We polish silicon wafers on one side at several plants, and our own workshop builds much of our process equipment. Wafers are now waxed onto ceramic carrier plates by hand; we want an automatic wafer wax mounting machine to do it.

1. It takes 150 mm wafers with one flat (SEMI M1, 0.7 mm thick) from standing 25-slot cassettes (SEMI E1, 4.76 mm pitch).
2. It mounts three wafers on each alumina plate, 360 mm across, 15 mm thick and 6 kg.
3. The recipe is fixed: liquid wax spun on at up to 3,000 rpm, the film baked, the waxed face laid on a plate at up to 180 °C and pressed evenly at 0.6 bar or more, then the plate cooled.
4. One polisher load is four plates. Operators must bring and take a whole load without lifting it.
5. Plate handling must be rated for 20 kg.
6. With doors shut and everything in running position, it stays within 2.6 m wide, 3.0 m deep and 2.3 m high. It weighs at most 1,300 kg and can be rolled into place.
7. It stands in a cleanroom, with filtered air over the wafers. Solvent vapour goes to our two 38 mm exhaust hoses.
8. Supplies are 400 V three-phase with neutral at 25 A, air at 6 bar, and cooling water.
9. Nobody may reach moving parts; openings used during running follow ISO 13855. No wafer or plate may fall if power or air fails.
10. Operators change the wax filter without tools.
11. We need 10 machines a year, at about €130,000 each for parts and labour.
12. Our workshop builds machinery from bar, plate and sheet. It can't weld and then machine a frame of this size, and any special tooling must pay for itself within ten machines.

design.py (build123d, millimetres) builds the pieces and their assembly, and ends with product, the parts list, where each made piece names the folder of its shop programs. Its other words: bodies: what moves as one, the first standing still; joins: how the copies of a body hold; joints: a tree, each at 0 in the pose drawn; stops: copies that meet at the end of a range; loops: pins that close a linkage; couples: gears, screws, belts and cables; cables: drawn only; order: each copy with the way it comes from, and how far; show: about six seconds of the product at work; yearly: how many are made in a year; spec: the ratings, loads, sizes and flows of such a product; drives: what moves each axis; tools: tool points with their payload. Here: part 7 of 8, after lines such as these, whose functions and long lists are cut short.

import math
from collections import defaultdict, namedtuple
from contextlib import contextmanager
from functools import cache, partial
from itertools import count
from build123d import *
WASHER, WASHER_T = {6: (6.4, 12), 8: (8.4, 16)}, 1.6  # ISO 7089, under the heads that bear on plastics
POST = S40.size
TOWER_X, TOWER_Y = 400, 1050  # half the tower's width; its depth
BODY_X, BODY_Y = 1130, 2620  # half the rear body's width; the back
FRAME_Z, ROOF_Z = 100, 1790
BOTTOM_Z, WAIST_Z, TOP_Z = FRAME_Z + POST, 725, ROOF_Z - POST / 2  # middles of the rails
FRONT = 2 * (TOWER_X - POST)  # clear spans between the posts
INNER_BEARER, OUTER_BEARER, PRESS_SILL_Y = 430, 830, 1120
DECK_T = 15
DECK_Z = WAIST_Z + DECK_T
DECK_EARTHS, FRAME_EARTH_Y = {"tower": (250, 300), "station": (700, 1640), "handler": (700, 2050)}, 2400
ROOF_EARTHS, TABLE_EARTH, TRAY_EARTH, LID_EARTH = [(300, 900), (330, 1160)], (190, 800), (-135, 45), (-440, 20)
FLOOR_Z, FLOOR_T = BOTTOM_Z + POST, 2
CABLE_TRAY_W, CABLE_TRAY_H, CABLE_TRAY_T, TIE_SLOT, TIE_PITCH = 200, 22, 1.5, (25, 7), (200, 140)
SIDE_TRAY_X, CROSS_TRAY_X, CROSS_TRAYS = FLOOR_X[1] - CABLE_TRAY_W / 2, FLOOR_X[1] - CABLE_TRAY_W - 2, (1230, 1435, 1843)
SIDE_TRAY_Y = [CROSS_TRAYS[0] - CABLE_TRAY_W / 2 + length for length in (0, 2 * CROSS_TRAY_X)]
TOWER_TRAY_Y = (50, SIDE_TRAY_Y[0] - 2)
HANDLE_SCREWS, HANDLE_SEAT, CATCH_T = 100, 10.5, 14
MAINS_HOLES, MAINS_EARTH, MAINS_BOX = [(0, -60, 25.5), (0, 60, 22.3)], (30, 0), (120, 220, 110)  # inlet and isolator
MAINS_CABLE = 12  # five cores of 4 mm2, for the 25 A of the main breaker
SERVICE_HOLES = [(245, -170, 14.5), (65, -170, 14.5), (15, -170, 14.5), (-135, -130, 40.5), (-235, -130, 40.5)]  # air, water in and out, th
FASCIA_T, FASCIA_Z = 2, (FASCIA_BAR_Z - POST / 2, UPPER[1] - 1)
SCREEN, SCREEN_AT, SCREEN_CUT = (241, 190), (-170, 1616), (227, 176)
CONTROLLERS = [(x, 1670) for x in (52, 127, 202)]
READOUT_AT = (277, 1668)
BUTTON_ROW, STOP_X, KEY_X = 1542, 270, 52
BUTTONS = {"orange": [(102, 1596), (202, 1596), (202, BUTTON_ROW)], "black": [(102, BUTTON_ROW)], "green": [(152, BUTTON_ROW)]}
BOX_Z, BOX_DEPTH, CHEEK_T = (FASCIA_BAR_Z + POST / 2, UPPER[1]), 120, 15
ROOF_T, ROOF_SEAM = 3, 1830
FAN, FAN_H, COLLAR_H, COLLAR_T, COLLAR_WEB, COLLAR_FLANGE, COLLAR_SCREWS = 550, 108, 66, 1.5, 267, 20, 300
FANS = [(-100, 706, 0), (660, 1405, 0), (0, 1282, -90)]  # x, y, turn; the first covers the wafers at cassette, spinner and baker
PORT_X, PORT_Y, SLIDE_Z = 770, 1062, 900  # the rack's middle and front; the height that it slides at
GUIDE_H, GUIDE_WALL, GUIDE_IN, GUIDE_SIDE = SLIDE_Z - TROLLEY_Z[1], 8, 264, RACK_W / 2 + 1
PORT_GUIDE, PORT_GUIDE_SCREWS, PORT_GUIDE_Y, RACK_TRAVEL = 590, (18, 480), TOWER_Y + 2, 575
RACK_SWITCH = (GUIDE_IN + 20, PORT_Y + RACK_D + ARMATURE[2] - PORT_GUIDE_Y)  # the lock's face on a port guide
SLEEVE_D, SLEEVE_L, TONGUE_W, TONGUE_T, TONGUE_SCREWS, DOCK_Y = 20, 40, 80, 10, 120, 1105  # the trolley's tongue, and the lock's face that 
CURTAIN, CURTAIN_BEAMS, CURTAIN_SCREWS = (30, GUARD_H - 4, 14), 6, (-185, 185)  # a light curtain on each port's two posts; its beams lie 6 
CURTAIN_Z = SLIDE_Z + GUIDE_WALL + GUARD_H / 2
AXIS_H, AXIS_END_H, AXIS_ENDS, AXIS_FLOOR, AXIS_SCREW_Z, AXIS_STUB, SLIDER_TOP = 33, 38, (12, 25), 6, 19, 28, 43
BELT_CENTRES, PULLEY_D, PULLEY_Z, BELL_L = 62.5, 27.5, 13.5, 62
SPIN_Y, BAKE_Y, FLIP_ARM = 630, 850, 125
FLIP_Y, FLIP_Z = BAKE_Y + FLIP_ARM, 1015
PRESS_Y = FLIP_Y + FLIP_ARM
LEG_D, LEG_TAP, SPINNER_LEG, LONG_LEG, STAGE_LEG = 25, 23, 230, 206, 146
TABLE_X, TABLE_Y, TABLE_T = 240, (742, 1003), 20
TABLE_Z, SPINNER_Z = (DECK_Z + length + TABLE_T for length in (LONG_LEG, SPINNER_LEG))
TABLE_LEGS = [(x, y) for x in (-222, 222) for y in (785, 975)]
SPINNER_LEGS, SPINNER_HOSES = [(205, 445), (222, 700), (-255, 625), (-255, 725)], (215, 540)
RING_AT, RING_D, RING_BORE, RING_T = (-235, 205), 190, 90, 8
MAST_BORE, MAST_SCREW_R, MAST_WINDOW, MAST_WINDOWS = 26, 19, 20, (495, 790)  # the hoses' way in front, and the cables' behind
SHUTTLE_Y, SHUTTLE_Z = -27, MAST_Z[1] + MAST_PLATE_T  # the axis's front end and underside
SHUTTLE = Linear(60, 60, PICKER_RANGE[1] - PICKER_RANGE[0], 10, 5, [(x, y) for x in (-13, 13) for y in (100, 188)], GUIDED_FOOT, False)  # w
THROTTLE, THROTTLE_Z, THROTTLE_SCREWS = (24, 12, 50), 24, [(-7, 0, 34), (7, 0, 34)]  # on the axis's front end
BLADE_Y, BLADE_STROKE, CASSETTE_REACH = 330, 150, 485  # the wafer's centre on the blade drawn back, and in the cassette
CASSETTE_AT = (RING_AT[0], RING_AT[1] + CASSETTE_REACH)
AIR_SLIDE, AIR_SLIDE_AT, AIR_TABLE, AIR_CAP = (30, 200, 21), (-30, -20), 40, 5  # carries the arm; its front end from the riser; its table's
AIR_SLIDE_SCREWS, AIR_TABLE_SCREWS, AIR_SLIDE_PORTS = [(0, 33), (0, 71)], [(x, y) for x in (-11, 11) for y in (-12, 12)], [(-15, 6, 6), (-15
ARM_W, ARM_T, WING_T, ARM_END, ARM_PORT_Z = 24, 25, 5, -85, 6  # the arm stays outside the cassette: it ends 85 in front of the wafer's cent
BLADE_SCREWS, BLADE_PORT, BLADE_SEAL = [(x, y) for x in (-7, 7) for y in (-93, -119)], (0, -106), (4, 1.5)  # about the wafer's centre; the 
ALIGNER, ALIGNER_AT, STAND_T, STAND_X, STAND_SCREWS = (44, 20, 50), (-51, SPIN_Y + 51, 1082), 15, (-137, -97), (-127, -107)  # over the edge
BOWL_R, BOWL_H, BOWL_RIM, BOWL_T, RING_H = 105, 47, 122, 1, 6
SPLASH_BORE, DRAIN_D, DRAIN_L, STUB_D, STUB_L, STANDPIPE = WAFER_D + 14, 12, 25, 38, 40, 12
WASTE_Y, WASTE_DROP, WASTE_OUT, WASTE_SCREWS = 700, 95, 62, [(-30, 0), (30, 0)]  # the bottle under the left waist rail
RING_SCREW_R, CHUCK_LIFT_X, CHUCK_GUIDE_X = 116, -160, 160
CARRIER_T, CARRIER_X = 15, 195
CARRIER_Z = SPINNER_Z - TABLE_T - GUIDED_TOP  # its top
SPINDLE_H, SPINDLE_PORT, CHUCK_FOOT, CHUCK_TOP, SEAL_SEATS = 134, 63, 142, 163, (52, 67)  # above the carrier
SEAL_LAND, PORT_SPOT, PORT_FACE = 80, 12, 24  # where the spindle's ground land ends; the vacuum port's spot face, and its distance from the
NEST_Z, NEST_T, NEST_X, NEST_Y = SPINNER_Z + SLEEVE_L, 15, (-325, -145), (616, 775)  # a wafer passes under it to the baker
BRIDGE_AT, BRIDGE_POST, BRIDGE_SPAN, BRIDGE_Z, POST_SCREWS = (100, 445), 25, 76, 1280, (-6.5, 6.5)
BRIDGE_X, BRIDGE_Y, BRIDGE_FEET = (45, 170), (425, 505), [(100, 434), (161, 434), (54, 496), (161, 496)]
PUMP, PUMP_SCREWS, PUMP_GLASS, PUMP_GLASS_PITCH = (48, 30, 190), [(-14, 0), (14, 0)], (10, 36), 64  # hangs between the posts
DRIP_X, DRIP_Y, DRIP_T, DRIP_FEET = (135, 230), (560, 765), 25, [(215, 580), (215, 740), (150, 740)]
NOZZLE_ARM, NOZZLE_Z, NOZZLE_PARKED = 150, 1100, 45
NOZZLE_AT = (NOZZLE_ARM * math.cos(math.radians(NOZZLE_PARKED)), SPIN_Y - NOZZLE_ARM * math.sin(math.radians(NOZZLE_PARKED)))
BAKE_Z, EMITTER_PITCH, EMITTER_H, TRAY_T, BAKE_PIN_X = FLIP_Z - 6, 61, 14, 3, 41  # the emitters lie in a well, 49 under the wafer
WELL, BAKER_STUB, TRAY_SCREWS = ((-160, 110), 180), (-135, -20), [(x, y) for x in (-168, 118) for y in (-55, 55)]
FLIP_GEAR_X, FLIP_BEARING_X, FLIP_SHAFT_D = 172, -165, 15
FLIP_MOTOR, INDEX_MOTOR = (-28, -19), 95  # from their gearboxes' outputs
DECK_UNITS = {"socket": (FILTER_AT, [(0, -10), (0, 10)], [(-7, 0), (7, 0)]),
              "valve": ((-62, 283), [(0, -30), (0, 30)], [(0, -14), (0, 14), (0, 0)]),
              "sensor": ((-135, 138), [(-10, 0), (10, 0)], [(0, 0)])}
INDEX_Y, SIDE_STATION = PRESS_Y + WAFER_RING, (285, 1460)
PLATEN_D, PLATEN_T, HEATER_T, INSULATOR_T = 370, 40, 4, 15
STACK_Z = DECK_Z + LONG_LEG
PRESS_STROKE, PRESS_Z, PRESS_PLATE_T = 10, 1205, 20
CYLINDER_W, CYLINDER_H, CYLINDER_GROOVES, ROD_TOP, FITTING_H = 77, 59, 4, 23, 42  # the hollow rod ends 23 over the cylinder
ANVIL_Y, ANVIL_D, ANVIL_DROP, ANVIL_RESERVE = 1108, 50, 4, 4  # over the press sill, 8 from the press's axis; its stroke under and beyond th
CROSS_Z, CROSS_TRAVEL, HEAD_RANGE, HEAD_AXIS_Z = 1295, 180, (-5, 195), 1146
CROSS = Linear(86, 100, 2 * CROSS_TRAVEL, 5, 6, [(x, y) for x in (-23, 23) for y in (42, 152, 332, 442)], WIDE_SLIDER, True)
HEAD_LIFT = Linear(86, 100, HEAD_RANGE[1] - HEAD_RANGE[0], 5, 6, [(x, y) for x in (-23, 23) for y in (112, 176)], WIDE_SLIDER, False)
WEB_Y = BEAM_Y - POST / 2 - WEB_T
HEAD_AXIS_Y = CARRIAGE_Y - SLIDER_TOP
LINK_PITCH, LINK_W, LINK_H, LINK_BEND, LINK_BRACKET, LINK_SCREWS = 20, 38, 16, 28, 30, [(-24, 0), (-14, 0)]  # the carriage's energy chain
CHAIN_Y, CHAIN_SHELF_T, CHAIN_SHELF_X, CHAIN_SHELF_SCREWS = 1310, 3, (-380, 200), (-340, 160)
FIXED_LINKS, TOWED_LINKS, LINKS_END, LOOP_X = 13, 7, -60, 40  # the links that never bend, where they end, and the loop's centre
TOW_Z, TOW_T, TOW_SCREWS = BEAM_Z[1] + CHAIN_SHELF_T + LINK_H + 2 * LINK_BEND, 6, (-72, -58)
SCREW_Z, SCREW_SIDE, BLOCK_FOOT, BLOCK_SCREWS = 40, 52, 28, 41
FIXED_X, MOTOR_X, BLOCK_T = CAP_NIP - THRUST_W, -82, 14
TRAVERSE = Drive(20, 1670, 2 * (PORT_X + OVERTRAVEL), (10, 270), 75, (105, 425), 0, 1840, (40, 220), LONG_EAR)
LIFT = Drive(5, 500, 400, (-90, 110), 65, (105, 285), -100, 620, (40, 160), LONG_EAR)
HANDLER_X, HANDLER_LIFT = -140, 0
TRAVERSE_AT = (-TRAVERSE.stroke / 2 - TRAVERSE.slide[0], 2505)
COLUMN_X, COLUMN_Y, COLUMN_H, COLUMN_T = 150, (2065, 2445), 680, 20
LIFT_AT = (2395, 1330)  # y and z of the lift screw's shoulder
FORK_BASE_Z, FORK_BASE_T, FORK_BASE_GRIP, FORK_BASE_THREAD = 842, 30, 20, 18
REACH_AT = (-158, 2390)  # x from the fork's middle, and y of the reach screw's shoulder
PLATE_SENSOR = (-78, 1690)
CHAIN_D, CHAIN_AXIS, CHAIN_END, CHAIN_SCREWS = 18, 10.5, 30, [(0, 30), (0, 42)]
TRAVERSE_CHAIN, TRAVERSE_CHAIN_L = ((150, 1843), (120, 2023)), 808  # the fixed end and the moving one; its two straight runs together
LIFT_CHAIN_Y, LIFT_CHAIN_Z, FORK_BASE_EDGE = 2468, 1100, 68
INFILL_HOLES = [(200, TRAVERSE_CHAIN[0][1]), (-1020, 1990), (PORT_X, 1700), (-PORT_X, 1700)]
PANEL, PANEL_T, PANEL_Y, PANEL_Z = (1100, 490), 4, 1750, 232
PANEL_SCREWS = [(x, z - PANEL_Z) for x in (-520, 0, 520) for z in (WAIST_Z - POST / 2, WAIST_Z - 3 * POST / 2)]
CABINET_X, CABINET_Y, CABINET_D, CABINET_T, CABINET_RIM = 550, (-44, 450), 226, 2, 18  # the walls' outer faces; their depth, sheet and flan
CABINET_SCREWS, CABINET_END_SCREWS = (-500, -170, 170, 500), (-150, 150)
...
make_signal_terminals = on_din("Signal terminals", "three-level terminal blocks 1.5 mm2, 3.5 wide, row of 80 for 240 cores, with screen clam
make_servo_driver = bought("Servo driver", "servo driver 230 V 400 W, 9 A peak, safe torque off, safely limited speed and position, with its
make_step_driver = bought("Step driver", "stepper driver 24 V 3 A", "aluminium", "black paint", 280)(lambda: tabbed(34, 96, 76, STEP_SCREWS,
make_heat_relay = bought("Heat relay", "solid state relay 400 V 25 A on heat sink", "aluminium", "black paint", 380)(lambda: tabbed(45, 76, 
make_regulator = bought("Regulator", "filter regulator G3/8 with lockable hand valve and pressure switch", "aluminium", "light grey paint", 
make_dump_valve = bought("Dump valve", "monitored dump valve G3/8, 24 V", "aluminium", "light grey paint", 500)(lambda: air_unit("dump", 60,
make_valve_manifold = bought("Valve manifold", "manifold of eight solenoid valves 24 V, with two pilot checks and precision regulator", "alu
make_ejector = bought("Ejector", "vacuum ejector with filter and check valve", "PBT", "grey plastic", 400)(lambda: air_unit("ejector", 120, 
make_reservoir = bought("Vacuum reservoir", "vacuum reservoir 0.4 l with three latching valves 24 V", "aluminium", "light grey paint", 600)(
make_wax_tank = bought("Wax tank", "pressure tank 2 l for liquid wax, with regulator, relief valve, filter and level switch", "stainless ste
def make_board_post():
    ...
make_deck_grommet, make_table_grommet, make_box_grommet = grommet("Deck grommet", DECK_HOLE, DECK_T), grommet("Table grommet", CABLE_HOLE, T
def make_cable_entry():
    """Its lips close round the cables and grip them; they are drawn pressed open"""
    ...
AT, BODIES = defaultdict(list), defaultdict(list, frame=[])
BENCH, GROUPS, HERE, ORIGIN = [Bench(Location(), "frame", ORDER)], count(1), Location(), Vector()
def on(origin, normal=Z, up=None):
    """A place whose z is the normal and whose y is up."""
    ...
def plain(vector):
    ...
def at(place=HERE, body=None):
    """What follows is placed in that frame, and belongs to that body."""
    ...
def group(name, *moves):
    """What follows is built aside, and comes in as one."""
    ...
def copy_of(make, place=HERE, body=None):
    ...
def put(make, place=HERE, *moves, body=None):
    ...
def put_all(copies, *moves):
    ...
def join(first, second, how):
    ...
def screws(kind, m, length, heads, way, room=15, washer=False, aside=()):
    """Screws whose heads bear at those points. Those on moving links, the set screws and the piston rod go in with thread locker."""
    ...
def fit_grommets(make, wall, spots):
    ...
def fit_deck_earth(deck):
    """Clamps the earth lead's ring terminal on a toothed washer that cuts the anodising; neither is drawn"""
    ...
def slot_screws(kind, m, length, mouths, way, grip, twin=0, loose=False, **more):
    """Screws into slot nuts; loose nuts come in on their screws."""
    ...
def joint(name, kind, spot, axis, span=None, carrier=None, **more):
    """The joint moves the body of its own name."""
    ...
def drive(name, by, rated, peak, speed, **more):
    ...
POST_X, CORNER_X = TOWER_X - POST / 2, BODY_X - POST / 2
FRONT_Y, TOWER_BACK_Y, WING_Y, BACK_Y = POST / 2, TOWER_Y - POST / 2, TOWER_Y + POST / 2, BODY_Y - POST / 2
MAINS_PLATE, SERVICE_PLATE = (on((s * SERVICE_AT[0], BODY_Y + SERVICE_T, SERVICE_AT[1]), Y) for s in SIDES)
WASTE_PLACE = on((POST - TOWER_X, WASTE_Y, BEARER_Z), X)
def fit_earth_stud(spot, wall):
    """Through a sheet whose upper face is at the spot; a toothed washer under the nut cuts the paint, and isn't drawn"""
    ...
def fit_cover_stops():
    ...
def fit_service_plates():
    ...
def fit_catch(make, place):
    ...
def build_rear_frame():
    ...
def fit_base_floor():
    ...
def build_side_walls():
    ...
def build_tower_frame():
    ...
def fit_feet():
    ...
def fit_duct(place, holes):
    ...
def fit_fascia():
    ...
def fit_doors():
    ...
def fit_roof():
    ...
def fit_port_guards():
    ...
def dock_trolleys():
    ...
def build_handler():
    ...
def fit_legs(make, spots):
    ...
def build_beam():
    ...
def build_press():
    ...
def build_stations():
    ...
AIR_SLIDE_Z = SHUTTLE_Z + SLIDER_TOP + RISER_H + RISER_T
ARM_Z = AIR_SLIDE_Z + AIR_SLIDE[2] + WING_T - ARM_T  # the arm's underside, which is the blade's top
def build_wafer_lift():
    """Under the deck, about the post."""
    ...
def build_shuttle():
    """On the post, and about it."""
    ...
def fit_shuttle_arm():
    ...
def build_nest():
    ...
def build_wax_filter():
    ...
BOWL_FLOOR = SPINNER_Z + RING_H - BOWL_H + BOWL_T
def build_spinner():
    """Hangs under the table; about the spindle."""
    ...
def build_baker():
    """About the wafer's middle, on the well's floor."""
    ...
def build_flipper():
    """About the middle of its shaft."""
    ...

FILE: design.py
def build_bridge():
    put_all([copy_of(make_spacer_sleeve, Location((*spot, SPINNER_Z))) for spot in DRIP_FEET + BRIDGE_FEET])
    with group("bridge", Z * 30):
        put(make_bridge_base, Location((0, 0, NEST_Z)))
        put_all([copy_of(make_bridge_post, Location((*spot, NEST_Z + NEST_T))) for spot in BRIDGE_POSTS])
        screws(BUTTON, 5, 25, level(BRIDGE_POST_SCREWS, NEST_Z), Z)
    screws(CAP, 6, 70, level(BRIDGE_FEET, NEST_Z + NEST_T), -Z)
    with group("bridge top", Z * 200):
        put(make_bridge_top, Location((0, 0, BRIDGE_Z)))
        put(make_wax_pump, Location((*BRIDGE_AT, BRIDGE_Z)), -Z * 30)
        screws(BUTTON, 5, 25, level(moved(PUMP_SCREWS, BRIDGE_AT), BRIDGE_Z + NEST_T), -Z)
    screws(BUTTON, 5, 25, level(BRIDGE_POST_SCREWS, BRIDGE_Z + NEST_T), -Z)
    with at(Location((*NOZZLE_AT, BRIDGE_Z + NEST_T))):
        swing = put_all([copy_of(make_swing_actuator), copy_of(make_swing_vane, Rot(0, 0, NOZZLE_PARKED), "nozzle")], Z * 60)
        screws(CAP, 5, 16, level(SWING_SCREWS, 5), -Z)
        joint("nozzle", "hinge", ORIGIN, Z, (0, 90))
        drive("nozzle", swing, 1, 1.4, 90)
    with at(Location((*NOZZLE_AT, NOZZLE_Z + NOZZLE_ARM_T), NOZZLE_PARKED), "nozzle"):
        with group("nozzle", -Z * 20, X * 200):
            shaft = put(make_nozzle_shaft)
            join(put(make_spring_pin, Location((NOZZLE_PIN, 0, -NOZZLE_ARM_T)), -Z * 20), shaft, "press")
            put(make_nozzle_arm, Location((0, 0, -NOZZLE_ARM_T)), -Z * 20)
            screws(BUTTON, 6, 20, [(0, 0, -NOZZLE_ARM_T - WASHER_T)], Z, washer=True)
            put(make_wax_valve, Location((NOZZLE_ARM, 0, 0)), Z * 50)
        screws(SET, 5, 10, [(NOZZLE_R + 2.5, 0, NOZZLE_SHAFT - 8)], -X)
    put(make_drip_shelf, Location((0, 0, NEST_Z)), X * 120)
    screws(CAP, 6, 70, level(DRIP_FEET, NEST_Z + NEST_T), -Z, washer=True)


def build_wafer_stations():
    with group("wafer stations", Z * 1500):
        fit_grommets(make_deck_grommet, put(make_tower_deck, Location((0, 0, WAIST_Z))), level([SPINNER_HOSES], DECK_Z))
        fit_deck_earth("tower")
        fit_legs(make_long_leg, TABLE_LEGS)
        build_wax_filter()
        with at(Location(RING_AT)):
            build_wafer_lift()
            build_shuttle()
        with group("table", Z * 300):
            fit_grommets(make_table_grommet, put(make_table, Location((0, 0, TABLE_Z - TABLE_T))), level(TABLE_CABLE_HOLES, TABLE_Z))
            screws(BUTTON, 5, 10, level([TABLE_EARTH], TABLE_Z - TABLE_T), Z)
            with at(Location((0, BAKE_Y, TABLE_Z - TABLE_T))):
                build_baker()
            with at(Location((0, FLIP_Y, FLIP_Z))):
                build_flipper()
        screws(CAP, 8, 35, level(TABLE_LEGS, TABLE_Z), -Z)
        with group("spinner table", Z * 350):
            fit_grommets(make_table_grommet, put(make_spinner_table, Location((0, 0, SPINNER_Z - TABLE_T))), level([SPINNER_HOSES], SPINNER_Z))
            with at(Location((0, SPIN_Y, 0))):
                build_spinner()
            put_all([copy_of(make_spinner_leg, Location((*spot, DECK_Z))) for spot in SPINNER_LEGS], -Z * 30)
            screws(CAP, 8, 35, level(SPINNER_LEGS, SPINNER_Z), -Z)
            build_nest()
            build_bridge()
        screws(CAP, 8, 35, level(SPINNER_LEGS, WAIST_Z), Z)
        with at(Location(RING_AT)):
            fit_shuttle_arm()
    slot_screws(BUTTON, 8, 25, level(TOWER_DECK_SCREWS, WAIST_Z), -Z, DECK_T)
    join(put(make_cassette, Location((*CASSETTE_AT, NEST_Z + NEST_T)), Z * 25, -X * 260), "Nest plate-1", "rests")


# ---------------------------------------------------------------- electrics and air

DIN_ROWS = ([make_main_breaker, make_breaker, make_breaker, make_drive_breaker, make_contactor, make_contactor, make_emitter_breaker, make_safety_relay, make_power_supply],
            [make_terminals, make_signal_terminals], [make_sequencer, make_fuses])
ELECTRICS, AIR = (on((s * (OUTER_BEARER + POST / 2), PANEL_Y, PANEL_Z), X * s) for s in SIDES)


def din_places(row):
    """The middle and half the height of each unit on that rail."""
    (x, y), length = DIN_RAILS[row]
    x += DIN_END + 20 - length / 2
    for make in DIN_ROWS[row]:
        yield x + make.size[0] / 2, y, make.size[1] / 2
        x += make.size[0] + 10


def fit_panels():
    slot_screws(BUTTON, 5, 10, [(OUTER_BEARER, FRAME_EARTH_Y, WAIST_Z - 2 * POST)], Z, 0)  # the frame's earth
    with at(ELECTRICS):
        with group("backplate", Z * 300):
            plate = put(make_backplate)
            with at(Location((0, 0, PANEL_T))):
                fit_grommets(make_cable_entry, plate, [(x, ENTRY_Y) for x in ENTRY_X])
                for row, (spot, length) in enumerate(DIN_RAILS):
                    rail_copy = put(make_din_rail if length == DIN_L else make_short_din_rail, Location(spot))
                    screws(BUTTON, 4, 5, level(pair(spot, length - 2 * DIN_END, False), 1), -Z)
                    for make, (x, y, _) in zip(DIN_ROWS[row], din_places(row)):
                        join(put(make, Location((x, y))), rail_copy, "snap")
                put(make_wiring_duct, Location(PANEL_DUCT))
                screws(BUTTON, 4, 5, level(PANEL_DUCT_HOLES, 2), -Z)
                for make, spots in ((make_servo_driver, DRIVERS_AT), (make_step_driver, STEP_DRIVERS_AT), (make_heat_relay, RELAYS_AT)):
                    put_all([copy_of(make, Location(spot)) for spot in spots])
                screws(BUTTON, 4, 10, level(DRIVER_HOLES, 3), -Z)
                screws(BUTTON, 5, 10, level([EARTH_STUD]), -Z)
                put(make_earth_nut, on((*EARTH_STUD, -PANEL_T), -Z), -Z * 20)
                for middle in BOARDS_AT:
                    with at(Location(middle)):
                        put_all([copy_of(make_board_post, Location(spot)) for spot in BOARD_SCREWS])
                        put(make_brake_board, Location((0, 0, 8)))
                        screws(BUTTON, 3, 5, level(BOARD_SCREWS, 8 + BOARD_T), -Z)
        slot_screws(BUTTON, 6, 12, level(PANEL_SCREWS), -Z, PANEL_T)
        with at(Location((0, 0, PANEL_T))):
            walls = [put(make_cabinet_wall if spots is CABINET_SCREWS else make_cabinet_end, place, Z * 250) for place, spots in CABINET_WALLS[::-1]]
            screws(BUTTON, 4, 5, wall_holes(FOOT_HOLE, CABINET_T), -Z)
            for make, wall, (place, _) in zip((make_filter_fan, make_outlet_filter), walls, CABINET_WALLS[::-1]):
                with at(place):
                    join(put(make, on((VENT_AT[0], 0, VENT_AT[1]), Y, X), Y * 70), wall, "snap")
            with group("lid", Z * 30):
                put(make_cabinet_lid, Location((0, 0, CABINET_D)))
                fit_earth_stud((*LID_EARTH, CABINET_D + CABINET_T), CABINET_T)
            screws(BUTTON, 4, 5, wall_holes(LID_HOLE, CABINET_D + CABINET_T), -Z)
    with at(AIR):
        with group("air panel", Z * 300):
            put(make_air_panel)
            for make, (spot, apart) in zip((make_regulator, make_dump_valve, make_valve_manifold, make_ejector, make_reservoir, make_wax_tank), AIR_UNITS.values()):
                put(make, Location((*spot, PANEL_T)))
                screws(BUTTON, 4, 10, level(pair(spot, apart, False), PANEL_T + 3), -Z)
        slot_screws(BUTTON, 6, 12, level(PANEL_SCREWS), -Z, PANEL_T)


# ---------------------------------------------------------------- the machine, in its order of assembly

build_rear_frame()
fit_base_floor()
fit_panels()
build_handler()
build_stations()
build_tower_frame()
fit_feet()
for s in SIDES:
    fit_duct(on((s * FRONT / 2, DUCT_Y, WAIST_Z - POST), -X * s, Y * s), DUCT_SCREWS[:2])
    fit_duct(on((s * POST_X, TOWER_Y + POST, DUCT_Z), Y, X), DUCT_SCREWS[::2])
WINDOW_CATCH = fit_catch(make_window_catch, on((0, POST, WAIST_Z + POST / 2), Y, -Z))
build_wafer_stations()
build_beam()
build_press()
fit_port_guards()
build_side_walls()
fit_cover_stops()
fit_service_plates()
fit_fascia()
fit_doors()
fit_roof()
dock_trolleys()



CABLES, LANES, ENTRY_Z, TURNING_ROOM = [], {s: count() for s in SIDES}, PANEL_Z + ENTRY_Y, 70
POWER, MOTOR, SIGNAL, SAFETY, EARTH = "black rubber", "orange plastic", "grey plastic", "yellow plastic", "green plastic"
HOSE, CLEAR_HOSE = "black plastic", "#bcd2e6 plastic"


def cable(d, finish, *way):
    """Runs through the corners, each rounded to four diameters. A body's name holds the corners that follow it."""
    corners, body = [], "frame"
    for item in way:
        if isinstance(item, str):
            body = item
        else:
            corners.append((body, Vector(item)))
    legs = [b - a for (_, a), (_, b) in zip(corners, corners[1:])]
    through = [(*corners[0], legs[0])]
    for k, (body, corner) in enumerate(corners[1:-1]):
        before, after = legs[k], legs[k + 1]
        room = min(before.length * (0.48 if k else 0.95), after.length * (0.48 if legs[k + 2:] else 0.95))
        cut = min(room, max(2, 4 * d * math.tan(math.radians(before.get_angle(after)) / 2)))
        through += [(body, corner - before.normalized() * cut, before), (body, corner + after.normalized() * cut, after)]
    through.append((*corners[-1], legs[-1]))
    CABLES.append({"d": d, "finish": finish, "through": [[body, plain(spot), plain(leg.normalized())] for body, spot, leg in through]})


def panel(frame, x, y, z):
    return (frame * Location((x, y, z))).position


def in_trays(side, start, x, y):
    """From a point over a side tray, along the trays to the place below (x, y). Each cable has its lane; it lies on the tray's floor, and takes the corners over the rims."""
    layer, lane = divmod(next(LANES[side]), 19)
    aside, z = 7 * (lane - 9), FLOOR_Z + 11 + 6 * (layer % 3)
    track, cross = SIDE_TRAY_X - 20 + aside, min(CROSS_TRAYS, key=lambda middle: abs(middle - y))
    across, row = (-CROSS_TRAY_X, CROSS_TRAY_X), cross + aside
    if y < TOWER_Y:
        column = x if abs(x) < CABLE_TRAY_W / 2 - 8 else side * aside
        legs = [((side * track, row), SIDE_TRAY_Y), ((column, row), across), ((column, y), TOWER_TRAY_Y)]
    elif abs(x) < CROSS_TRAY_X:
        legs = [((side * track, row), SIDE_TRAY_Y), ((x, row), across)]
    elif x * side > 0:
        legs = [((side * track, y), SIDE_TRAY_Y)]
    else:
        legs = [((side * track, row), SIDE_TRAY_Y), ((-side * track, row), across), ((-side * track, y), SIDE_TRAY_Y)]
    way, last = [(*start, ENTRY_Z)], start
    for corner, (near, far) in [((side * track, start[1]), (0, 0)), *legs, ((x, y), (0, 0))]:
        k = corner[0] == last[0]
        low, high = max(min(last[k], corner[k]) + TURNING_ROOM, near + 10), min(max(last[k], corner[k]) - TURNING_ROOM, far - 10)
        if high - low > 2.5 * TURNING_ROOM:
            run = [(low, ENTRY_Z), (low + TURNING_ROOM, z), (high - TURNING_ROOM, z), (high, ENTRY_Z)]
            way += [(corner[0], along, height) if k else (along, corner[1], height) for along, height in run[::1 if corner[k] > last[k] else -1]]
        while way[1:] and math.dist(way[-1][:2], corner) < TURNING_ROOM - 1:
            way.pop()
        way.append((*corner, ENTRY_Z))
        last = corner
    return way


def feed(frame, terminal, x, y):
    """From a unit's underside, down and through the cabinet's entry or under the air panel, and by the trays to below (x, y)."""
    start = panel(frame, *terminal)
    side = 1 if start.X > 0 else -1
    return [start, (start.X, start.Y, ENTRY_Z), *in_trays(side, (side * OUTER_BEARER, start.Y), x, y)]


MAIN, FAN_FUSE, SUPPLY_FUSE, DRIVE_FUSE, FIRST_CONTACTOR, SECOND_CONTACTOR, EMITTER_FUSE, GUARD, SUPPLY = din_places(0)
(TERMINALS, SIGNALS), (SEQUENCER, FUSES) = din_places(1), din_places(2)
SERVOS, STEPPERS, RELAYS = ([(*spot, half) for spot in spots] for spots, half in ((DRIVERS_AT, 68), (STEP_DRIVERS_AT, 48), (RELAYS_AT, 38)))
BOARD_SUPPLIES, BOARD_DRIVERS, BOARD_BRAKES = ([(a + x - math.copysign(2.5, y), b + y, 5) for a, b in BOARDS_AT] for x, y in BOARD_TERMINALS.values())
BOARD_LEADS = PANEL_T + 8 + BOARD_T + 4  # the terminals' mouths, from the panel's back
PLUGS, PAST_ROW = PANEL_T + DRIVER_D + PLUG_D - 15, 110  # where a servo's cable leaves its plug; the depth at which a cable passes the lower row
TERMINAL_STEPS, SIGNAL_STEPS, VALVE_STEPS, VACUUM_PORTS = count(-60, 15), count(-130, 8), count(-78, 13), iter([(-32, 20), (-32, 55), (32, 55), (32, 36)])


def from_terminals(x, y):
    """Earths and mains."""
    return feed(ELECTRICS, (TERMINALS[0] + next(TERMINAL_STEPS), TERMINALS[1] - TERMINALS[2], 36), x, y)


def from_signals(x, y):
    return feed(ELECTRICS, (SIGNALS[0] + next(SIGNAL_STEPS), SIGNALS[1] - SIGNALS[2], 36), x, y)


def from_unit(unit, depth, x, y):
    return feed(ELECTRICS, (unit[0], unit[1] - unit[2], depth), x, y)

def from_above(unit, depth, x, y):
    """From a unit over the sequencer: the cable first comes forward."""
    under = unit[1] - unit[2]
    return [panel(ELECTRICS, unit[0], under, depth), panel(ELECTRICS, unit[0], under - 25, depth), *feed(ELECTRICS, (unit[0], under - 25, PAST_ROW), x, y)]


def from_valves(x, y):
    return feed(AIR, (AIR_UNITS["manifold"][0][0] + next(VALVE_STEPS), 205, 40), x, y)


def from_vacuum(x, y):
    (middle, height), _ = AIR_UNITS["reservoir"]
    aside, depth = next(VACUUM_PORTS)
    return feed(AIR, (middle + aside, height - 30, depth), x, y)


def over(first, second, finish=POWER, depth=34, high=430):
    """A wire from the top of one unit on the backplate to the top of another."""
    a, b = (first[0] + 8, first[1] + first[2]), (second[0] - 8, second[1] + second[2])
    cable(4, finish, *[panel(ELECTRICS, x, y, depth) for x, y in (a, (a[0], high), (b[0], high), b)])


def down(upper, lower, finish=POWER, depth=34):
    """A wire from the underside of a unit to the top of one in the lower row."""
    a, b = (upper[0], upper[1] - upper[2]), (lower[0], lower[1] + lower[2])
    cable(4, finish, *[panel(ELECTRICS, x, y, depth) for x, y in (a, (a[0], 230), (b[0], 205), b)])


def service(k, inside):
    """A point on the axis of a fitting in the service plate."""
    return panel(SERVICE_PLATE, *SERVICE_HOLES[k][:2], -inside)


def wire_supply():
    (_, low, _), (_, high, _) = MAINS_HOLES
    cable(10, POWER, *[panel(MAINS_PLATE, x, y, -z) for x, y, z in ((0, low, 24), (0, low, 75), (-35, 0, 90), (-5, high, 90), (-5, high, 45))])
    cable(4, EARTH, *[panel(MAINS_PLATE, x, y, -z) for x, y, z in ((8, low, 24), (8, low, 45), (*MAINS_EARTH, 45), (*MAINS_EARTH, 10))])
    x, entry, top, depth = 76 - CABINET_X, ENTRY_Y + 1, MAIN[1] + MAIN[2], PAST_ROW + MAINS_CABLE
    inside = [panel(ELECTRICS, *p) for p in ((x, entry, -160), (x, entry, depth), (x, 433, depth), (x, 433, 44), (x, top, 44))]
    cable(10, POWER, *[panel(MAINS_PLATE, x, y, -z) for x, y, z in ((5, high, 45), (5, high, 72), (0, 0, 80), (0, 0, MAINS_BOX[2]))])  # in the box the cores lie without their sheath
    cable(MAINS_CABLE, POWER, *[panel(MAINS_PLATE, 0, 0, -z) for z in (MAINS_BOX[2], 260)], (inside[0].X, 2200, inside[0].Z + 50), *inside)
    for unit in (FAN_FUSE, SUPPLY_FUSE, DRIVE_FUSE):
        over(MAIN, unit)
    over(SUPPLY_FUSE, SUPPLY, depth=44)
    chain = [DRIVE_FUSE, FIRST_CONTACTOR, SECOND_CONTACTOR, *SERVOS]
    for first, second in [*zip(chain, chain[1:]), (SECOND_CONTACTOR, EMITTER_FUSE)]:
        over(first, second, high=440)
    chain = [FIRST_CONTACTOR, SECOND_CONTACTOR, *STEPPERS]  # 24 V, by the auxiliary contacts
    for first, second in zip(chain, chain[1:]):
        over(first, second, SIGNAL, 50, 436)
    for first, second in zip([FIRST_CONTACTOR, SECOND_CONTACTOR], [GUARD, GUARD]):
        over(first, second, SAFETY, 55, 420)
    chain = [GUARD, *SERVOS, *STEPPERS]  # the motion bus
    for first, second in zip(chain, chain[1:]):
        over(first, second, EARTH, 68, 440)
    for upper, relay in zip((SECOND_CONTACTOR, SECOND_CONTACTOR, EMITTER_FUSE), RELAYS):
        down(upper, relay, depth=40)
    for upper, lower, finish in ((FAN_FUSE, TERMINALS, POWER), (SUPPLY, FUSES, SIGNAL), (FIRST_CONTACTOR, FUSES, SIGNAL), (GUARD, SIGNALS, SAFETY), (SERVOS[0], SEQUENCER, SIGNAL)):
        down(upper, lower, finish)
    for lower in (SEQUENCER, FUSES, *RELAYS):
        over(SIGNALS, lower, SIGNAL, high=196)
    over(SEQUENCER, FUSES, SIGNAL, high=190)
    for driver, signal, supply in zip(SERVOS[-3:], BOARD_DRIVERS, BOARD_SUPPLIES):
        (start, under), (x, y, half) = (driver[0] + 6, driver[1] - driver[2]), signal
        cable(3, SIGNAL, *[panel(ELECTRICS, *p) for p in ((start, under, 50), (start, under - 16, 50), (x, under - 16, BOARD_LEADS), (x, y + half, BOARD_LEADS))])
        (start, under), (x, y, half) = (SECOND_CONTACTOR[0] + 12, SECOND_CONTACTOR[1] - SECOND_CONTACTOR[2]), supply
        cable(4, SIGNAL, *[panel(ELECTRICS, *p) for p in ((start, under, 60), (start, 250, 60), (240, 170, 45), (x, 170, BOARD_LEADS), (x, y - half, BOARD_LEADS))])
    x, y, depth = FILTER_FAN_D - CABINET_X, CABINET_MIDDLE + VENT_AT[0] - 40, PANEL_T + VENT_AT[1] - VENT_CUT / 2 + 1
    start, under = SIGNALS[0] - 136, SIGNALS[1] - SIGNALS[2]
    cable(4, SIGNAL, *[panel(ELECTRICS, *p) for p in ((start, under, 36), (start, y, 36), (start - 60, y, depth), (x, y, depth))])  # the filter fan
    for stud, depth in ((EARTH_STUD, PANEL_T + 2), (LID_EARTH, PANEL_T + CABINET_D - 8)):
        cable(4, EARTH, *[panel(ELECTRICS, *p) for p in ((TERMINALS[0] - 96, 102, 30), (TERMINALS[0] - 96, 70, 30), (*stud, 30), (*stud, depth))])


def wire_earths():
    under = TABLE_Z - TABLE_T
    head = HEADS[BUTTON][5][1]
    studs = [*level(DECK_EARTHS.values(), WAIST_Z - head), (OUTER_BEARER, FRAME_EARTH_Y, WAIST_Z - 2 * POST - head), (*TABLE_EARTH, under - head)]
    for x, y, z in studs:
        cable(4, EARTH, *from_terminals(x, y), (x, y, z))
    x, y = TRAY_EARTH[0], BAKE_Y + TRAY_EARTH[1]
    cable(4, EARTH, *from_terminals(x + 40, 850), (x + 40, 850, 800), (x, y, 880), (x, y, under - 10))


def wire_handler():
    """Three cables and the switches' lead run in the traverse's energy chain, and two go on in the lift's."""
    x0, (hole, y0), half = HANDLER_X, INFILL_HOLES[0], CHAIN_END / 2
    fixed, carried, upper, lower = ((place * Location((0, 0, CHAIN_AXIS))).position + X * x0 * (k > 0) for k, place in enumerate(CHAIN_ENDS))

    def loop(first, second, body, way, tip):
        """A half turn from one end bracket to the other; tip is how far it reaches along way."""
        reach, side = way * (tip - first.dot(way)), second - first - way * (second - first).dot(way)
        cut, r = way * (0.293 * side.length), 0.293 * side
        return [first, first + reach - cut, first + reach + r, first + reach + side - r, body, first + reach + side - cut, second]

    lying = loop(fixed, carried, "traverse", -X, (TRAVERSE_CHAIN_L - fixed.X - carried.X + carried.Y - fixed.Y) / 2)
    standing = loop(upper, lower, "lift", Z, LIFT_CHAIN_Z + 20 + (upper.X - lower.X) / 2)
    cable(CHAIN_D, BLACK, *lying)
    cable(CHAIN_D, BLACK, "traverse", *standing)
    runs, high = [], SADDLE_Z + 15
    for k, source in enumerate((partial(from_unit, SERVOS[5], PLUGS), partial(from_unit, SERVOS[3], PLUGS), partial(from_above, BOARD_BRAKES[0], BOARD_LEADS), from_signals)):
        x, back = hole - 6 + 4 * k, x0 + (190, 268, 202, 276)[k]
        runs.append([*source(x, y0), (x, y0, fixed.Z), *lying, carried + X * 40, (back, carried.Y + 10, high), (back, 2110 + 6 * k, high)])
    servo_x, socket_z = x0 + COLUMN_X - SCREW_Z - 40, LIFT_AT[1] - MOTOR_X + 118
    for run, d, y in ((runs[0], 6.5, LIFT_AT[0] - 5), (runs[2], 5, LIFT_AT[0] + 6)):
        cable(d, MOTOR, *run, (*run[-1][:2], 1610), (servo_x - 45, y, 1610), (servo_x - 45, y, socket_z), (servo_x, y, socket_z))
    under, top = FORK_BASE_Z - 14, FORK_BASE_Z + FORK_BASE_T + 6

    def to_fork(run):
        return [*run, (run[-1][0], upper.Y, high), (upper.X, upper.Y, high + 30), *standing, (lower.X, lower.Y, under)]

    x = x0 + REACH_AT[0]
    cable(6.5, MOTOR, *to_fork(runs[1]), (x - 70, 2535, under), (x - 70, 2535, 1000), (x, 2535, 1000), (x, 2535, FORK_BASE_Z + FORK_BASE_T + SCREW_Z + 40))
    cable(4, SIGNAL, *to_fork(runs[3]), (x0 - 15.5, 2565, under), (x0 - 15.5, 2565, top), (x0 - 15.5, 2510, top), (x0 - 7, 2497, top))
    x = x0 + PLATE_SENSOR[0]
    cable(3, SIGNAL, "lift", (x0 - 15.5, 2565, top - 20), (x, 2565, top), (x, PLATE_SENSOR[1] + 24, top))
    switch = (x0 + COLUMN_X - 15, LIFT_AT[0] - sum(LIFT.rails) / 2 - 7, LIFT_AT[1] - LIFT.slide[0] - 38)
    cable(4, SIGNAL, "traverse", runs[3][-1], (*runs[3][-1][:2], 1495), (switch[0], 2160, 1495), (switch[0], 2160, switch[2]), switch)
    (x, y), socket = INFILL_HOLES[1], (TRAVERSE_AT[0] + MOTOR_X - 96, TRAVERSE_AT[1], DECK_Z + SCREW_Z + 35)
    cable(8, MOTOR, *from_unit(SERVOS[2], PLUGS, x - 6, y), (x - 6, y, socket[2]), (-1030, 2100, socket[2]), (-1030, socket[1], socket[2]), socket)
    switch = (TRAVERSE_AT[0] + TRAVERSE.slide[0] + 38, TRAVERSE_AT[1] - sum(TRAVERSE.rails) / 2 - 7, DECK_Z + 5)
    cable(4, SIGNAL, *from_signals(x + 6, y), (x + 6, y, DECK_Z + 22), (x + 6, 2180, switch[2]), (switch[0], 2180, switch[2]), switch)


def wire_stations():
    stub = STACK_Z + INSULATOR_T - 14
    (cold_x, y), (hot_x, _) = SIDE_STATIONS
    cable(8, POWER, *from_unit(RELAYS[0], 50, hot_x - 4, y), (hot_x - 4, y, stub))
    cable(3, EARTH, *from_signals(hot_x + 5, y), (hot_x + 5, y, stub))  # thermocouple
    cable(8, POWER, *from_unit(RELAYS[1], 50, -4, INDEX_Y), (-4, INDEX_Y, 500), "index", (-4, INDEX_Y, stub))
    cable(3, EARTH, *from_signals(5, INDEX_Y), (5, INDEX_Y, 500), "index", (5, INDEX_Y, stub))
    for k, x in ((1, cold_x + 5), (2, cold_x - 5)):
        cable(8, CLEAR_HOSE, service(k, 16), service(k, 70), *in_trays(-1, (service(k, 0).X, SIDE_TRAY_Y[1] - 50 - 20 * k), x, y), (x, y, stub))
    z = DECK_Z + STAGE_LEG + 20
    cable(4, HOSE, *from_valves(0, INDEX_Y - 10), (0, INDEX_Y - 10, 790), (48, ANVIL_Y, 820), (48, ANVIL_Y, z), (ANVIL_D / 2, ANVIL_Y, z))
    x, y = STATION_CABLE_HOLES[3]
    cable(6, MOTOR, *from_above(STEPPERS[0], 50, x, y), (x, y, 856), (x, INDEX_Y + INDEX_MOTOR + 27.5, 856))
    for a, b in INFILL_HOLES[2:]:
        lock, low = Vector(a + RACK_SWITCH[0], PORT_GUIDE_Y + RACK_SWITCH[1] + 24, SLIDE_Z + GUIDE_WALL + 40), DECK_Z + 22
        cable(4, SAFETY, *from_signals(a + 5, b), (a + 5, b, low), (lock.X, 1652, low), (lock.X, 1652, lock.Z), lock)
        cable(4, SAFETY, *from_signals(a - 5, b), (a - 5, b, low), (a, DOCK_Y + 24, low))
        s, foot = math.copysign(1, a), CURTAIN_Z - CURTAIN[1] / 2  # the light curtain's sender and receiver
        inner, outer = s * (TOWER_X + CURTAIN[2] / 2), s * (BODY_X - POST - CURTAIN[2] / 2)
        cable(5, SAFETY, *from_signals(a, b + 7), (a, b + 7, low), (inner + s * 15, 1630, low), (inner + s * 15, 1150, low), (inner, 1120, foot - 25), (inner, WING_Y, foot - 25), (inner, WING_Y, foot))
        cable(5, SAFETY, *from_signals(a, b - 7), (a, b - 7, low + 10), (outer, 1650, low + 10), (outer, 1650, foot + 6), (outer, TOWER_Y + CURTAIN[0], foot + 6))


def wire_head():
    middle = TOW_Z - LINK_H / 2 - LINK_BEND

    def bend(y, radius):
        near = radius * math.tan(math.pi / 8)
        return [(LOOP_X + near, y, middle - radius), (LOOP_X + radius, y, middle - near), (LOOP_X + radius, y, middle + near), (LOOP_X + near, y, middle + radius), "cross"]

    def through_chain(source, hole, lane):
        (x, y), radius, track = moved([hole], STATION_CABLE_HOLES[4])[0], LINK_BEND - 1, CHAIN_Y + lane
        low, high, back, out = middle - radius, middle + radius, FIXED_END[0] - LINK_BRACKET - 55 - lane, TOWED_END[0] - LINK_BRACKET - 40 - lane
        return [*source(x, y), (x, y, low), (back, y + 30, low), (back, track, low), *bend(track, radius), (out, track, high), (out, 1240 - lane, high)]

    for s in SIDES:
        for radius in (LINK_BEND - LINK_H / 4, LINK_BEND + LINK_H / 4):
            y = CHAIN_Y + s * (LINK_W / 2 - 2)
            cable(LINK_H / 2, BLACK, (LINKS_END, y, middle - radius), *bend(y, radius), (LINKS_END, y, middle + radius))
    socket = Vector(-40, HEAD_AXIS_Y + AXIS_SCREW_Z - BELT_CENTRES, HEAD_AXIS_Z + axis_length(HEAD_LIFT) - 118)
    for d, source, hole, lane, aside in ((6.5, partial(from_unit, SERVOS[7], PLUGS), (-8, -4), -12, 5), (5, partial(from_above, BOARD_BRAKES[2], BOARD_LEADS), (0, -9), -6, -5)):
        cable(d, POWER, *through_chain(source, hole, lane), (-120, socket.Y + aside, TOW_Z), "head lift", socket + (-40, aside, 0), socket + Y * aside)
    for d, finish, source, hole, lane, z in ((4, CLEAR_HOSE, from_valves, (8, -6), -1, 4), (4, CLEAR_HOSE, from_valves, (9, 2), 3, CYLINDER_H - 4), (3, SIGNAL, from_signals, (-9, 5), 7, CYLINDER_H / 2)):
        x, y, port = -62 - lane, 1215 - lane, Vector(-CYLINDER_W / 2, PRESS_Y + 15, PRESS_Z - z)  # the cylinder, and its reed switches
        cable(d, finish, *through_chain(source, hole, lane), (x, y, middle + LINK_BEND), "head lift", (x, y, port.Z), (x, port.Y, port.Z), port)
    top = Vector(0, PRESS_Y, PRESS_Z + ROD_TOP + FITTING_H)
    arch = [top + Vector(-0.85, 0.5, 0) * 110 * (1 - math.cos(a)) + Z * (15 + 110 * math.sin(a)) for k in range(6) for a in [math.radians(14 * k)]]
    cable(6, HOSE, *through_chain(from_valves, (0, 0), 12), "press", *arch[::-1], top)
    (x, y), socket = moved([(-9, 0)], STATION_CABLE_HOLES[5])[0], Vector(CROSS_X + axis_length(CROSS) + BELL_L + 63, WEB_Y - AXIS_SCREW_Z, CROSS_Z + 40)
    cable(6.5, POWER, *from_unit(SERVOS[4], PLUGS, x, y), (x, y, 900), (x + 25, 1262, 1150), (x + 25, 1262, socket.Z + 45), socket + Z * 45, socket)


def wire_arm():
    def arm(x, y, z):
        return Vector(RING_AT[0] + x, RING_AT[1] + y, z)

    def rising(source, x, y, z):
        return [*source(RING_AT[0] + x, RING_AT[1] + y), arm(x, y, z)]

    def up_the_post(source, x, y, z):
        """The loop under the rotary table gives the lift's stroke."""
        return [*rising(source, x, -140, 400), arm(x, -74, 400), arm(x, -74, 235), arm(x, y, 235), "wafer lift", arm(x, y, 360), "arm turn", arm(x, y, z)]

    def beside_the_axis(k, y):
        """The loop that gives the shuttle's stroke; it ends at y."""
        z = SHUTTLE_Z + 4 + 6 * k
        return [arm(-36, 110, z), arm(-36, 230, z), arm(-76, 230, z), "shuttle", arm(-76, y, z)]

    (low, high), socket = MAST_WINDOWS, arm(-40, SHUTTLE_Y + axis_length(SHUTTLE) - 63, SHUTTLE_Z + AXIS_SCREW_Z - BELT_CENTRES)
    cable(6.5, POWER, *up_the_post(partial(from_unit, SERVOS[0], PLUGS), 0, -3, high), arm(0, 50, high), arm(-70, 130, high), socket - X * 30, socket)
    front, foot = SHUTTLE_Y - THROTTLE[1] / 2, SHUTTLE_Z + THROTTLE_Z
    for k, (s, (a, b, c)) in enumerate(zip(SIDES, AIR_SLIDE_PORTS)):
        cable(4, HOSE, *up_the_post(from_valves, s * 5, 4, low), arm(s * 3, front, low), arm(s * 3, front, DECK_Z + 20), arm(s * 7, front, foot - 20), arm(s * 7, front, foot))
        start, end = arm(-THROTTLE[0] / 2, front, foot + 20 + 10 * k), arm(AIR_SLIDE_AT[0] + a - 9, ARM_Y + AIR_SLIDE_AT[1] + b, AIR_SLIDE_Z + c - 4.5)
        cable(4, CLEAR_HOSE, "arm turn", start, start - X * 24, arm(-36, 20, SHUTTLE_Z + 16 + 6 * k), *beside_the_axis(2 + k, end.Y - RING_AT[1]), end - Z * 30, end)
    end = arm(AIR_SLIDE_AT[0] - AIR_SLIDE[0] / 2, 45, AIR_SLIDE_Z + 5)  # the air slide's reed switches
    cable(3, SIGNAL, *up_the_post(from_signals, 6, -3, high), arm(6, 45, high), arm(-36, 70, high + 8), *beside_the_axis(1, 45), end - X * 25, end)
    end = arm(-ARM_W / 2 - 13.5, BLADE_Y + BLADE_PORT[1], ARM_Z + ARM_PORT_Z)  # the blade's vacuum
    loop = [arm(-106, 60, end.Z), *[arm(x, 25 - BLADE_STROKE / 2, end.Z) for x in (-106, -66)]]  # gives the air slide's stroke, and lies flat to pass under the nest
    cable(4, CLEAR_HOSE, *up_the_post(from_vacuum, -6, -3, high), arm(-6, 40, high), arm(-36, 60, high + 8), *beside_the_axis(0, 60), *loop, "blade", end - X * 40, end)
    socket = arm(40, PICKER_Y + BELT_CENTRES - AXIS_SCREW_Z, PICKER_TOP - axis_length(SHUTTLE) + 118)
    for d, source, aside in ((6.5, partial(from_unit, SERVOS[6], PLUGS), -5), (5, partial(from_above, BOARD_BRAKES[1], BOARD_LEADS), 5)):
        cable(d, MOTOR, *rising(source, 80, socket.Y - RING_AT[1] + aside, socket.Z), socket + Y * aside)
    z = SHELF_Z - 30
    cable(6, MOTOR, *rising(partial(from_above, STEPPERS[2], 50), 310, 0, 400), arm(250, 0, 400), arm(250, 0, 250), arm(190, 0, 250), "wafer lift", arm(190, 0, z), arm(INDEX_MOTOR + 27.5, 0, z))


def wire_wax():
    """From the tank by shut-off valve and filter to the pump, and on to the valve on the nozzle arm."""
    (outlet, inlet), (onward, supply, coil), (sensor,) = (moved(leads, spot) for spot, _, leads in DECK_UNITS.values())
    holes, under = moved(ring(5, 5), SPINNER_HOSES), WAIST_Z - 60
    cable(4, CLEAR_HOSE, *feed(AIR, (AIR_UNITS["tank"][0][0], 30, 70), *supply), (*supply, DECK_Z))
    cable(4, CLEAR_HOSE, (*onward, DECK_Z), (*onward, under), (*inlet, under), (*inlet, DECK_Z))
    for spot in (coil, sensor):
        cable(4, SIGNAL, *from_signals(*spot), (*spot, DECK_Z))

    def to_pump(hole, z):
        x, back = BRIDGE_AT[0] + 10, BRIDGE_AT[1] + PUMP[1] / 2
        return [(*hole, z), (x + 40, back + 25, z), (x, back + 25, z), (x, back, z)]

    cable(4, CLEAR_HOSE, (*outlet, DECK_Z), (*outlet, under - 10), (holes[0][0], outlet[1], under - 10), (*holes[0], under - 10), *to_pump(holes[0], BRIDGE_Z - PUMP[2] + 10))
    cable(4, CLEAR_HOSE, *from_valves(*holes[4]), *to_pump(holes[4], BRIDGE_Z - 12))
    (x, y), z, top = NOZZLE_REST, BRIDGE_Z - 24, NOZZLE_Z + NOZZLE_ARM_T + 52
    cable(4, CLEAR_HOSE, *to_pump((170, 560), z)[::-1], "nozzle", (x - 2.5, y, z), (x - 2.5, y, top))
    cable(4, CLEAR_HOSE, *from_valves(*holes[1]), (*holes[1], z), "nozzle", (x + 2.5, y, z), (x + 2.5, y, top))
    for s, hole in zip(SIDES, holes[2:]):
        z = BRIDGE_Z + NEST_T + 20 + s * 6
        cable(4, CLEAR_HOSE, *from_valves(*hole), (*hole, z), (NOZZLE_AT[0] + 50, NOZZLE_AT[1], z), (NOZZLE_AT[0] + 21, NOZZLE_AT[1], z))

def wire_tower():
    socket = (0, SPIN_Y + 40, CARRIER_Z - CARRIER_T - 63)
    cable(8, MOTOR, *from_unit(SERVOS[1], PLUGS, 90, 820), (90, 820, 560), "chuck lift", (-2, 760, 640), (-2, 725, socket[2]), socket)
    (x, y), z = TABLE_CABLE_HOLES[0], FLIP_Z + FLIP_MOTOR[1]
    cable(6, MOTOR, *from_above(STEPPERS[1], 50, x, 840), (x, 840, 840), (x, y, 900), (x, y, z), (x, y - 48, z), (FLIP_GEAR_X - 27.5, y - 48, z))
    floor = TABLE_Z - TABLE_T
    for k, (x, y) in enumerate(moved(EMITTER_LEADS, (0, BAKE_Y))):  # in ceramic beads where they pass the tray
        cable(4, POWER, *from_unit(RELAYS[2], 45 + 8 * k, x, 845), (x, 845, 800), (x, y, 860), (x, y, floor))
    x, y = moved(EMITTER_LEADS, (2.5, BAKE_Y))[1]
    cable(3, EARTH, *from_signals(x, 852), (x, 852, 800), (x, y, 860), (x, y, floor))  # thermocouple
    (x, y), turns, corner = TABLE_CABLE_HOLES[1], 20, COIL_R / math.cos(math.pi / 8)
    coil = [(x + (COIL_X[1] - x) * k / turns, FLIP_Y - corner * math.cos(a), FLIP_Z + corner * math.sin(a)) for k in range(turns + 2) for a in [(k + 0.5) * math.pi / 4]]
    z = FLIP_Z + CUP_SEAT + 6
    cable(4, CLEAR_HOSE, *from_vacuum(x, 830), (x, 830, 840), (x, y, 900), (x, y, TABLE_Z + 8), (x, FLIP_Y - COIL_R, FLIP_Z - 14), *coil[:-2], "flip", *coil[-2:], (-14, FLIP_Y - 30, z), (0, FLIP_Y - 60, z), (0, BAKE_Y + 6.5, z))  # PTFE; the flip winds it up by half a turn
    port = CARRIER_Z + SPINDLE_PORT
    cable(4, CLEAR_HOSE, *from_vacuum(-25, 790), (-25, 790, 600), "chuck lift", (-15, 765, 700), (0, 745, port), (0, SPIN_Y + PORT_FACE + 13.5, port))
    x, y, cap = BOWL_DRAIN[0], SPIN_Y + BOWL_DRAIN[1], panel(WASTE_PLACE, 0, -WASTE_DROP, WASTE_OUT)
    cable(DRAIN_D, CLEAR_HOSE, (x, y, BOWL_FLOOR - BOWL_T - DRAIN_L), (x, y, 760), cap + Z * 70, cap)
    for k, (x, y, z) in ((3, (BAKER_STUB[0], BAKE_Y + BAKER_STUB[1], floor - TRAY_T - STUB_L)), (4, (BOWL_STUB[0], SPIN_Y + BOWL_STUB[1], BOWL_FLOOR + STANDPIPE - STUB_L))):
        lying, turn = ENTRY_Z + 5 + STUB_D / 2, service(k, 740 - 100 * k)  # conductive PU hose, clamped at both ends; it lies across the trays
        cable(STUB_D, SIGNAL, (x, y, z), (x, y, lying), (x, turn.Y, lying), turn, service(k, 40))
    middle = SPINNER_Z - TABLE_T - 50
    for s in SIDES:
        cable(4, HOSE, *from_valves(CHUCK_LIFT_X + s * 5, 712), (CHUCK_LIFT_X + s * 5, 712, middle + s * 22), (CHUCK_LIFT_X + s * 5, SPIN_Y + 42, middle + s * 22))
    cable(3, SIGNAL, *from_signals(CHUCK_LIFT_X, 722), (CHUCK_LIFT_X, 722, middle), (CHUCK_LIFT_X, SPIN_Y + 42, middle))  # the chuck lift's reed switches
    a, b, top = ALIGNER_AT[0], ALIGNER_AT[1], ALIGNER_AT[2] + ALIGNER[2]
    cable(5, SIGNAL, *from_signals(-190, 830), (-190, 830, 780), (-252, 810, 860), (-252, 810, NEST_Z), (-130, 790, NEST_Z + 30), (-120, 720, top + 25), (a, b, top + 25), (a, b, top))  # the aligner
    cable(3, SIGNAL, *from_signals(cap.X, cap.Y + 80), cap + Y * 80 - Z * 12, cap + Y * 25 - Z * 12)  # the bottle's level switch
    for k in (3, 4):  # the flow switches
        end = service(k, 24) - Z * 20
        cable(3, SIGNAL, *from_signals(end.X, end.Y), end)


def wire_air_panel():
    tops = {kind: (spot[0], spot[1] + half) for (kind, (spot, _)), half in zip(AIR_UNITS.items(), (30, 30, 55, 60, 30, 10))}
    inlet = panel(AIR, tops["regulator"][0] - 32, 280, 40)
    cable(8, CLEAR_HOSE, service(0, 16), service(0, 140), (inlet.X, BODY_Y - 240, inlet.Z), inlet)
    # The ejector takes its air ahead of the dump valve, so that a stop leaves the wafer held
    for k, (first, second) in enumerate((("regulator", "dump"), ("dump", "manifold"), ("regulator", "ejector"), ("ejector", "reservoir"), ("manifold", "tank"))):
        (a, low), (b, high), depth = tops[first], tops[second], 12 + 8 * (k % 3)
        out, into = (min(24, AIR_UNITS[kind][1] / 2 - 13) for kind in (first, second))
        cable(6, CLEAR_HOSE, *[panel(AIR, *p, depth) for p in ((a + out, low), (a + out, 380 + 8 * k), (b - into, 380 + 8 * k), (b - into, high))])
    for kind, aside, under in (("regulator", 28, 230), ("dump", 0, 230), ("manifold", 80, 205), ("reservoir", 32, 230), ("tank", 62, 210)):  # coils and switches
        end = panel(AIR, tops[kind][0] + aside, under, 12)
        cable(5, SIGNAL, *from_signals(end.X, end.Y), end)


def wire_controls():
    def back(spot, depth, aside=0):
        return Vector(spot[0] + aside, depth - FASCIA_T, spot[1])

    def link(d, finish, first, second, clear):
        cable(d, finish, first, (first.X, clear, first.Z), (second.X, clear, second.Z), second)

    floor = BOX_Z[0] - 12
    for s, shift, d, finish, source, end in ((1, -4, 6, SAFETY, from_signals, back((STOP_X, BUTTON_ROW), 50)), (1, 3.5, 8, SIGNAL, from_signals, back(CONTROLLERS[-1], 80)),
                                             (-1, 3.5, 8, SIGNAL, from_signals, back(SCREEN_AT, 50)), (-1, -4, 4, CLEAR_HOSE, from_vacuum, back(READOUT_AT, 35, 8))):
        x, y = s * BOX_CABLE_HOLES[0][0], BOX_DEPTH + BOX_CABLE_HOLES[0][1] + shift
        cable(d, finish, *source(x, y), (x, y, floor), (s * 300, 108, floor + 17), (end.X, 108, end.Z), end)
    chain = [(STOP_X, BUTTON_ROW), *BUTTONS["orange"][::-1], *BUTTONS["green"], *BUTTONS["black"], (KEY_X, BUTTON_ROW)]
    for first, second in zip(chain, chain[1:]):
        link(3, SIGNAL, back(first, 50, -8), back(second, 50, 8), 72)
    for first, second in zip(CONTROLLERS, CONTROLLERS[1:]):
        link(4, SIGNAL, back(first, 80, 12), back(second, 80, -12), 102)
    link(4, SIGNAL, back(CONTROLLERS[-1], 80, 14), back(READOUT_AT, 35), 102)
    x, y = ROOF_LIGHT_HOLE
    cable(4, SIGNAL, back(SCREEN_AT, 50, -60), (SCREEN_AT[0] - 60, y, SCREEN_AT[1]), (x, y, SCREEN_AT[1] + 40), (x, y, ROOF_Z + 16), (10 - TOWER_X, 45, ROOF_Z + 7), (-TOWER_X - LIGHT_OUT + 12, FRONT_Y + 7, ROOF_Z + 9))
    cable(4, SAFETY, *from_signals(60, POST + 8), (60, POST + 8, WAIST_Z + 40), (22, POST + 8, WAIST_Z + 40))


def wire_roof():
    def up_the_duct(s, k, source=from_terminals):
        x, y = s * POST_X - 10 + 10 * k, TOWER_Y + POST + 14
        hole = moved([(5, 9 * k - 9) if 0 <= k <= 2 else (-3, math.copysign(11, k))], STATION_CABLE_HOLES[4 + (s > 0)])[0]
        return [*source(*hole), (*hole, DECK_Z + 16), (x, y, DUCT_Z - 22), (x, y, DUCT_Z + DUCT_L + 40)]

    x, y = ROOF_CORD_HOLE
    top, lying = ROOF_Z + ROOF_T + COLLAR_H + FAN_H + 10, ROOF_Z + ROOF_T + 8
    hank = [(x + 10 + 45 * math.cos(a), y + 2 - 2.5 * k, 1875 + 50 * math.sin(a)) for k in range(18) for a in [k * math.pi / 4]]  # the third cord's spare length
    tails = ([(x - 5, y - 3, lying + 10), (215, 953, lying + 10), (215, 953, top)], [(x + 5, y - 3, lying + 30), (1010, 1090, lying), (1010, 1652, lying), (1010, 1652, top)],
             [(x, y + 5, 1840), *hank, (x - 20, 930, top), (247, 950, top)])
    for k, (fan, tail) in enumerate(zip(FANS, tails)):
        plug = (Location(fan[:2], fan[2]) * Location((FAN / 2 + 10, 247, top))).position
        cable(7, POWER, *up_the_duct(1, k), (x - 5 + 5 * k, TOWER_Y + POST + 30, 1660), (*tail[0][:2], 1690), *tail, plug)
    (a, b), (c, d) = ROOF_EARTHS
    cable(4, EARTH, *up_the_duct(1, -0.55), (c, d + 30, 1660), (c, d, 1720), (c, d, ROOF_Z - 7))
    cable(4, EARTH, (c, d, ROOF_Z - 7), (c - 20, d, 1725), (a, b, 1725), (a, b, ROOF_Z - 7))
    for s in SIDES:  # the door switches, in series
        catches = sorted((place.position + Vector(-s * CATCH_T / 2, 0, -30) for place in AT["Door catch"] if place.position.X * s > 0), key=lambda p: p.Y)
        for first, second in zip(catches, catches[1:]):
            if abs(first.X - second.X) < 1:
                cable(4, SAFETY, first + Y * 22, second - Y * 22)
            else:
                cable(4, SAFETY, first + Y * 22, (s * 310, first.Y + 80, first.Z), (s * 310, TOWER_Y + 70, first.Z), (second.X, TOWER_Y + 70, first.Z), second - Y * 22)
        cable(4, SAFETY, *up_the_duct(s, 2.6, from_signals), (s * 500, 1200, 1680), (catches[2].X - s * 40, catches[2].Y, 1680), catches[2] - X * s * CATCH_T / 2)


for wire in (wire_supply, wire_earths, wire_handler, wire_stations, wire_head, wire_arm, wire_wax, wire_tower, wire_air_panel, wire_controls, wire_roof):
    wire()

if __name__ == "__main__":
    assembly = Compound(children=[
        *[place * make_tower_post() for place in AT["Tower post"]],  # Tower post
        *[place * make_wing_post() for place in AT["Wing post"]],  # Wing post
        *[place * make_cross_rail() for place in AT["Cross rail"]],  # Cross rail
        *[place * make_tall_cross_rail() for place in AT["Tall cross rail"]],  # Tall cross rail
        *[place * make_tower_top_rail() for place in AT["Tower top rail"]],  # Tower top rail
        *[place * make_tower_waist_rail() for place in AT["Tower waist rail"]],  # Tower waist rail
        *[place * make_mullion() for place in AT["Mullion"]],  # Mullion
        *[place * make_stile() for place in AT["Stile"]],  # Stile
        *[place * make_wing_top_rail() for place in AT["Wing top rail"]],  # Wing top rail
        *[place * make_wing_tall_rail() for place in AT["Wing tall rail"]],  # Wing tall rail
        *[place * make_side_top_rail() for place in AT["Side top rail"]],  # Side top rail
        *[place * make_side_tall_rail() for place in AT["Side tall rail"]],  # Side tall rail
        *[place * make_back_top_rail() for place in AT["Back top rail"]],  # Back top rail
        *[place * make_back_tall_rail() for place in AT["Back tall rail"]],  # Back tall rail
        *[place * make_portal_column() for place in AT["Portal column"]],  # Portal column
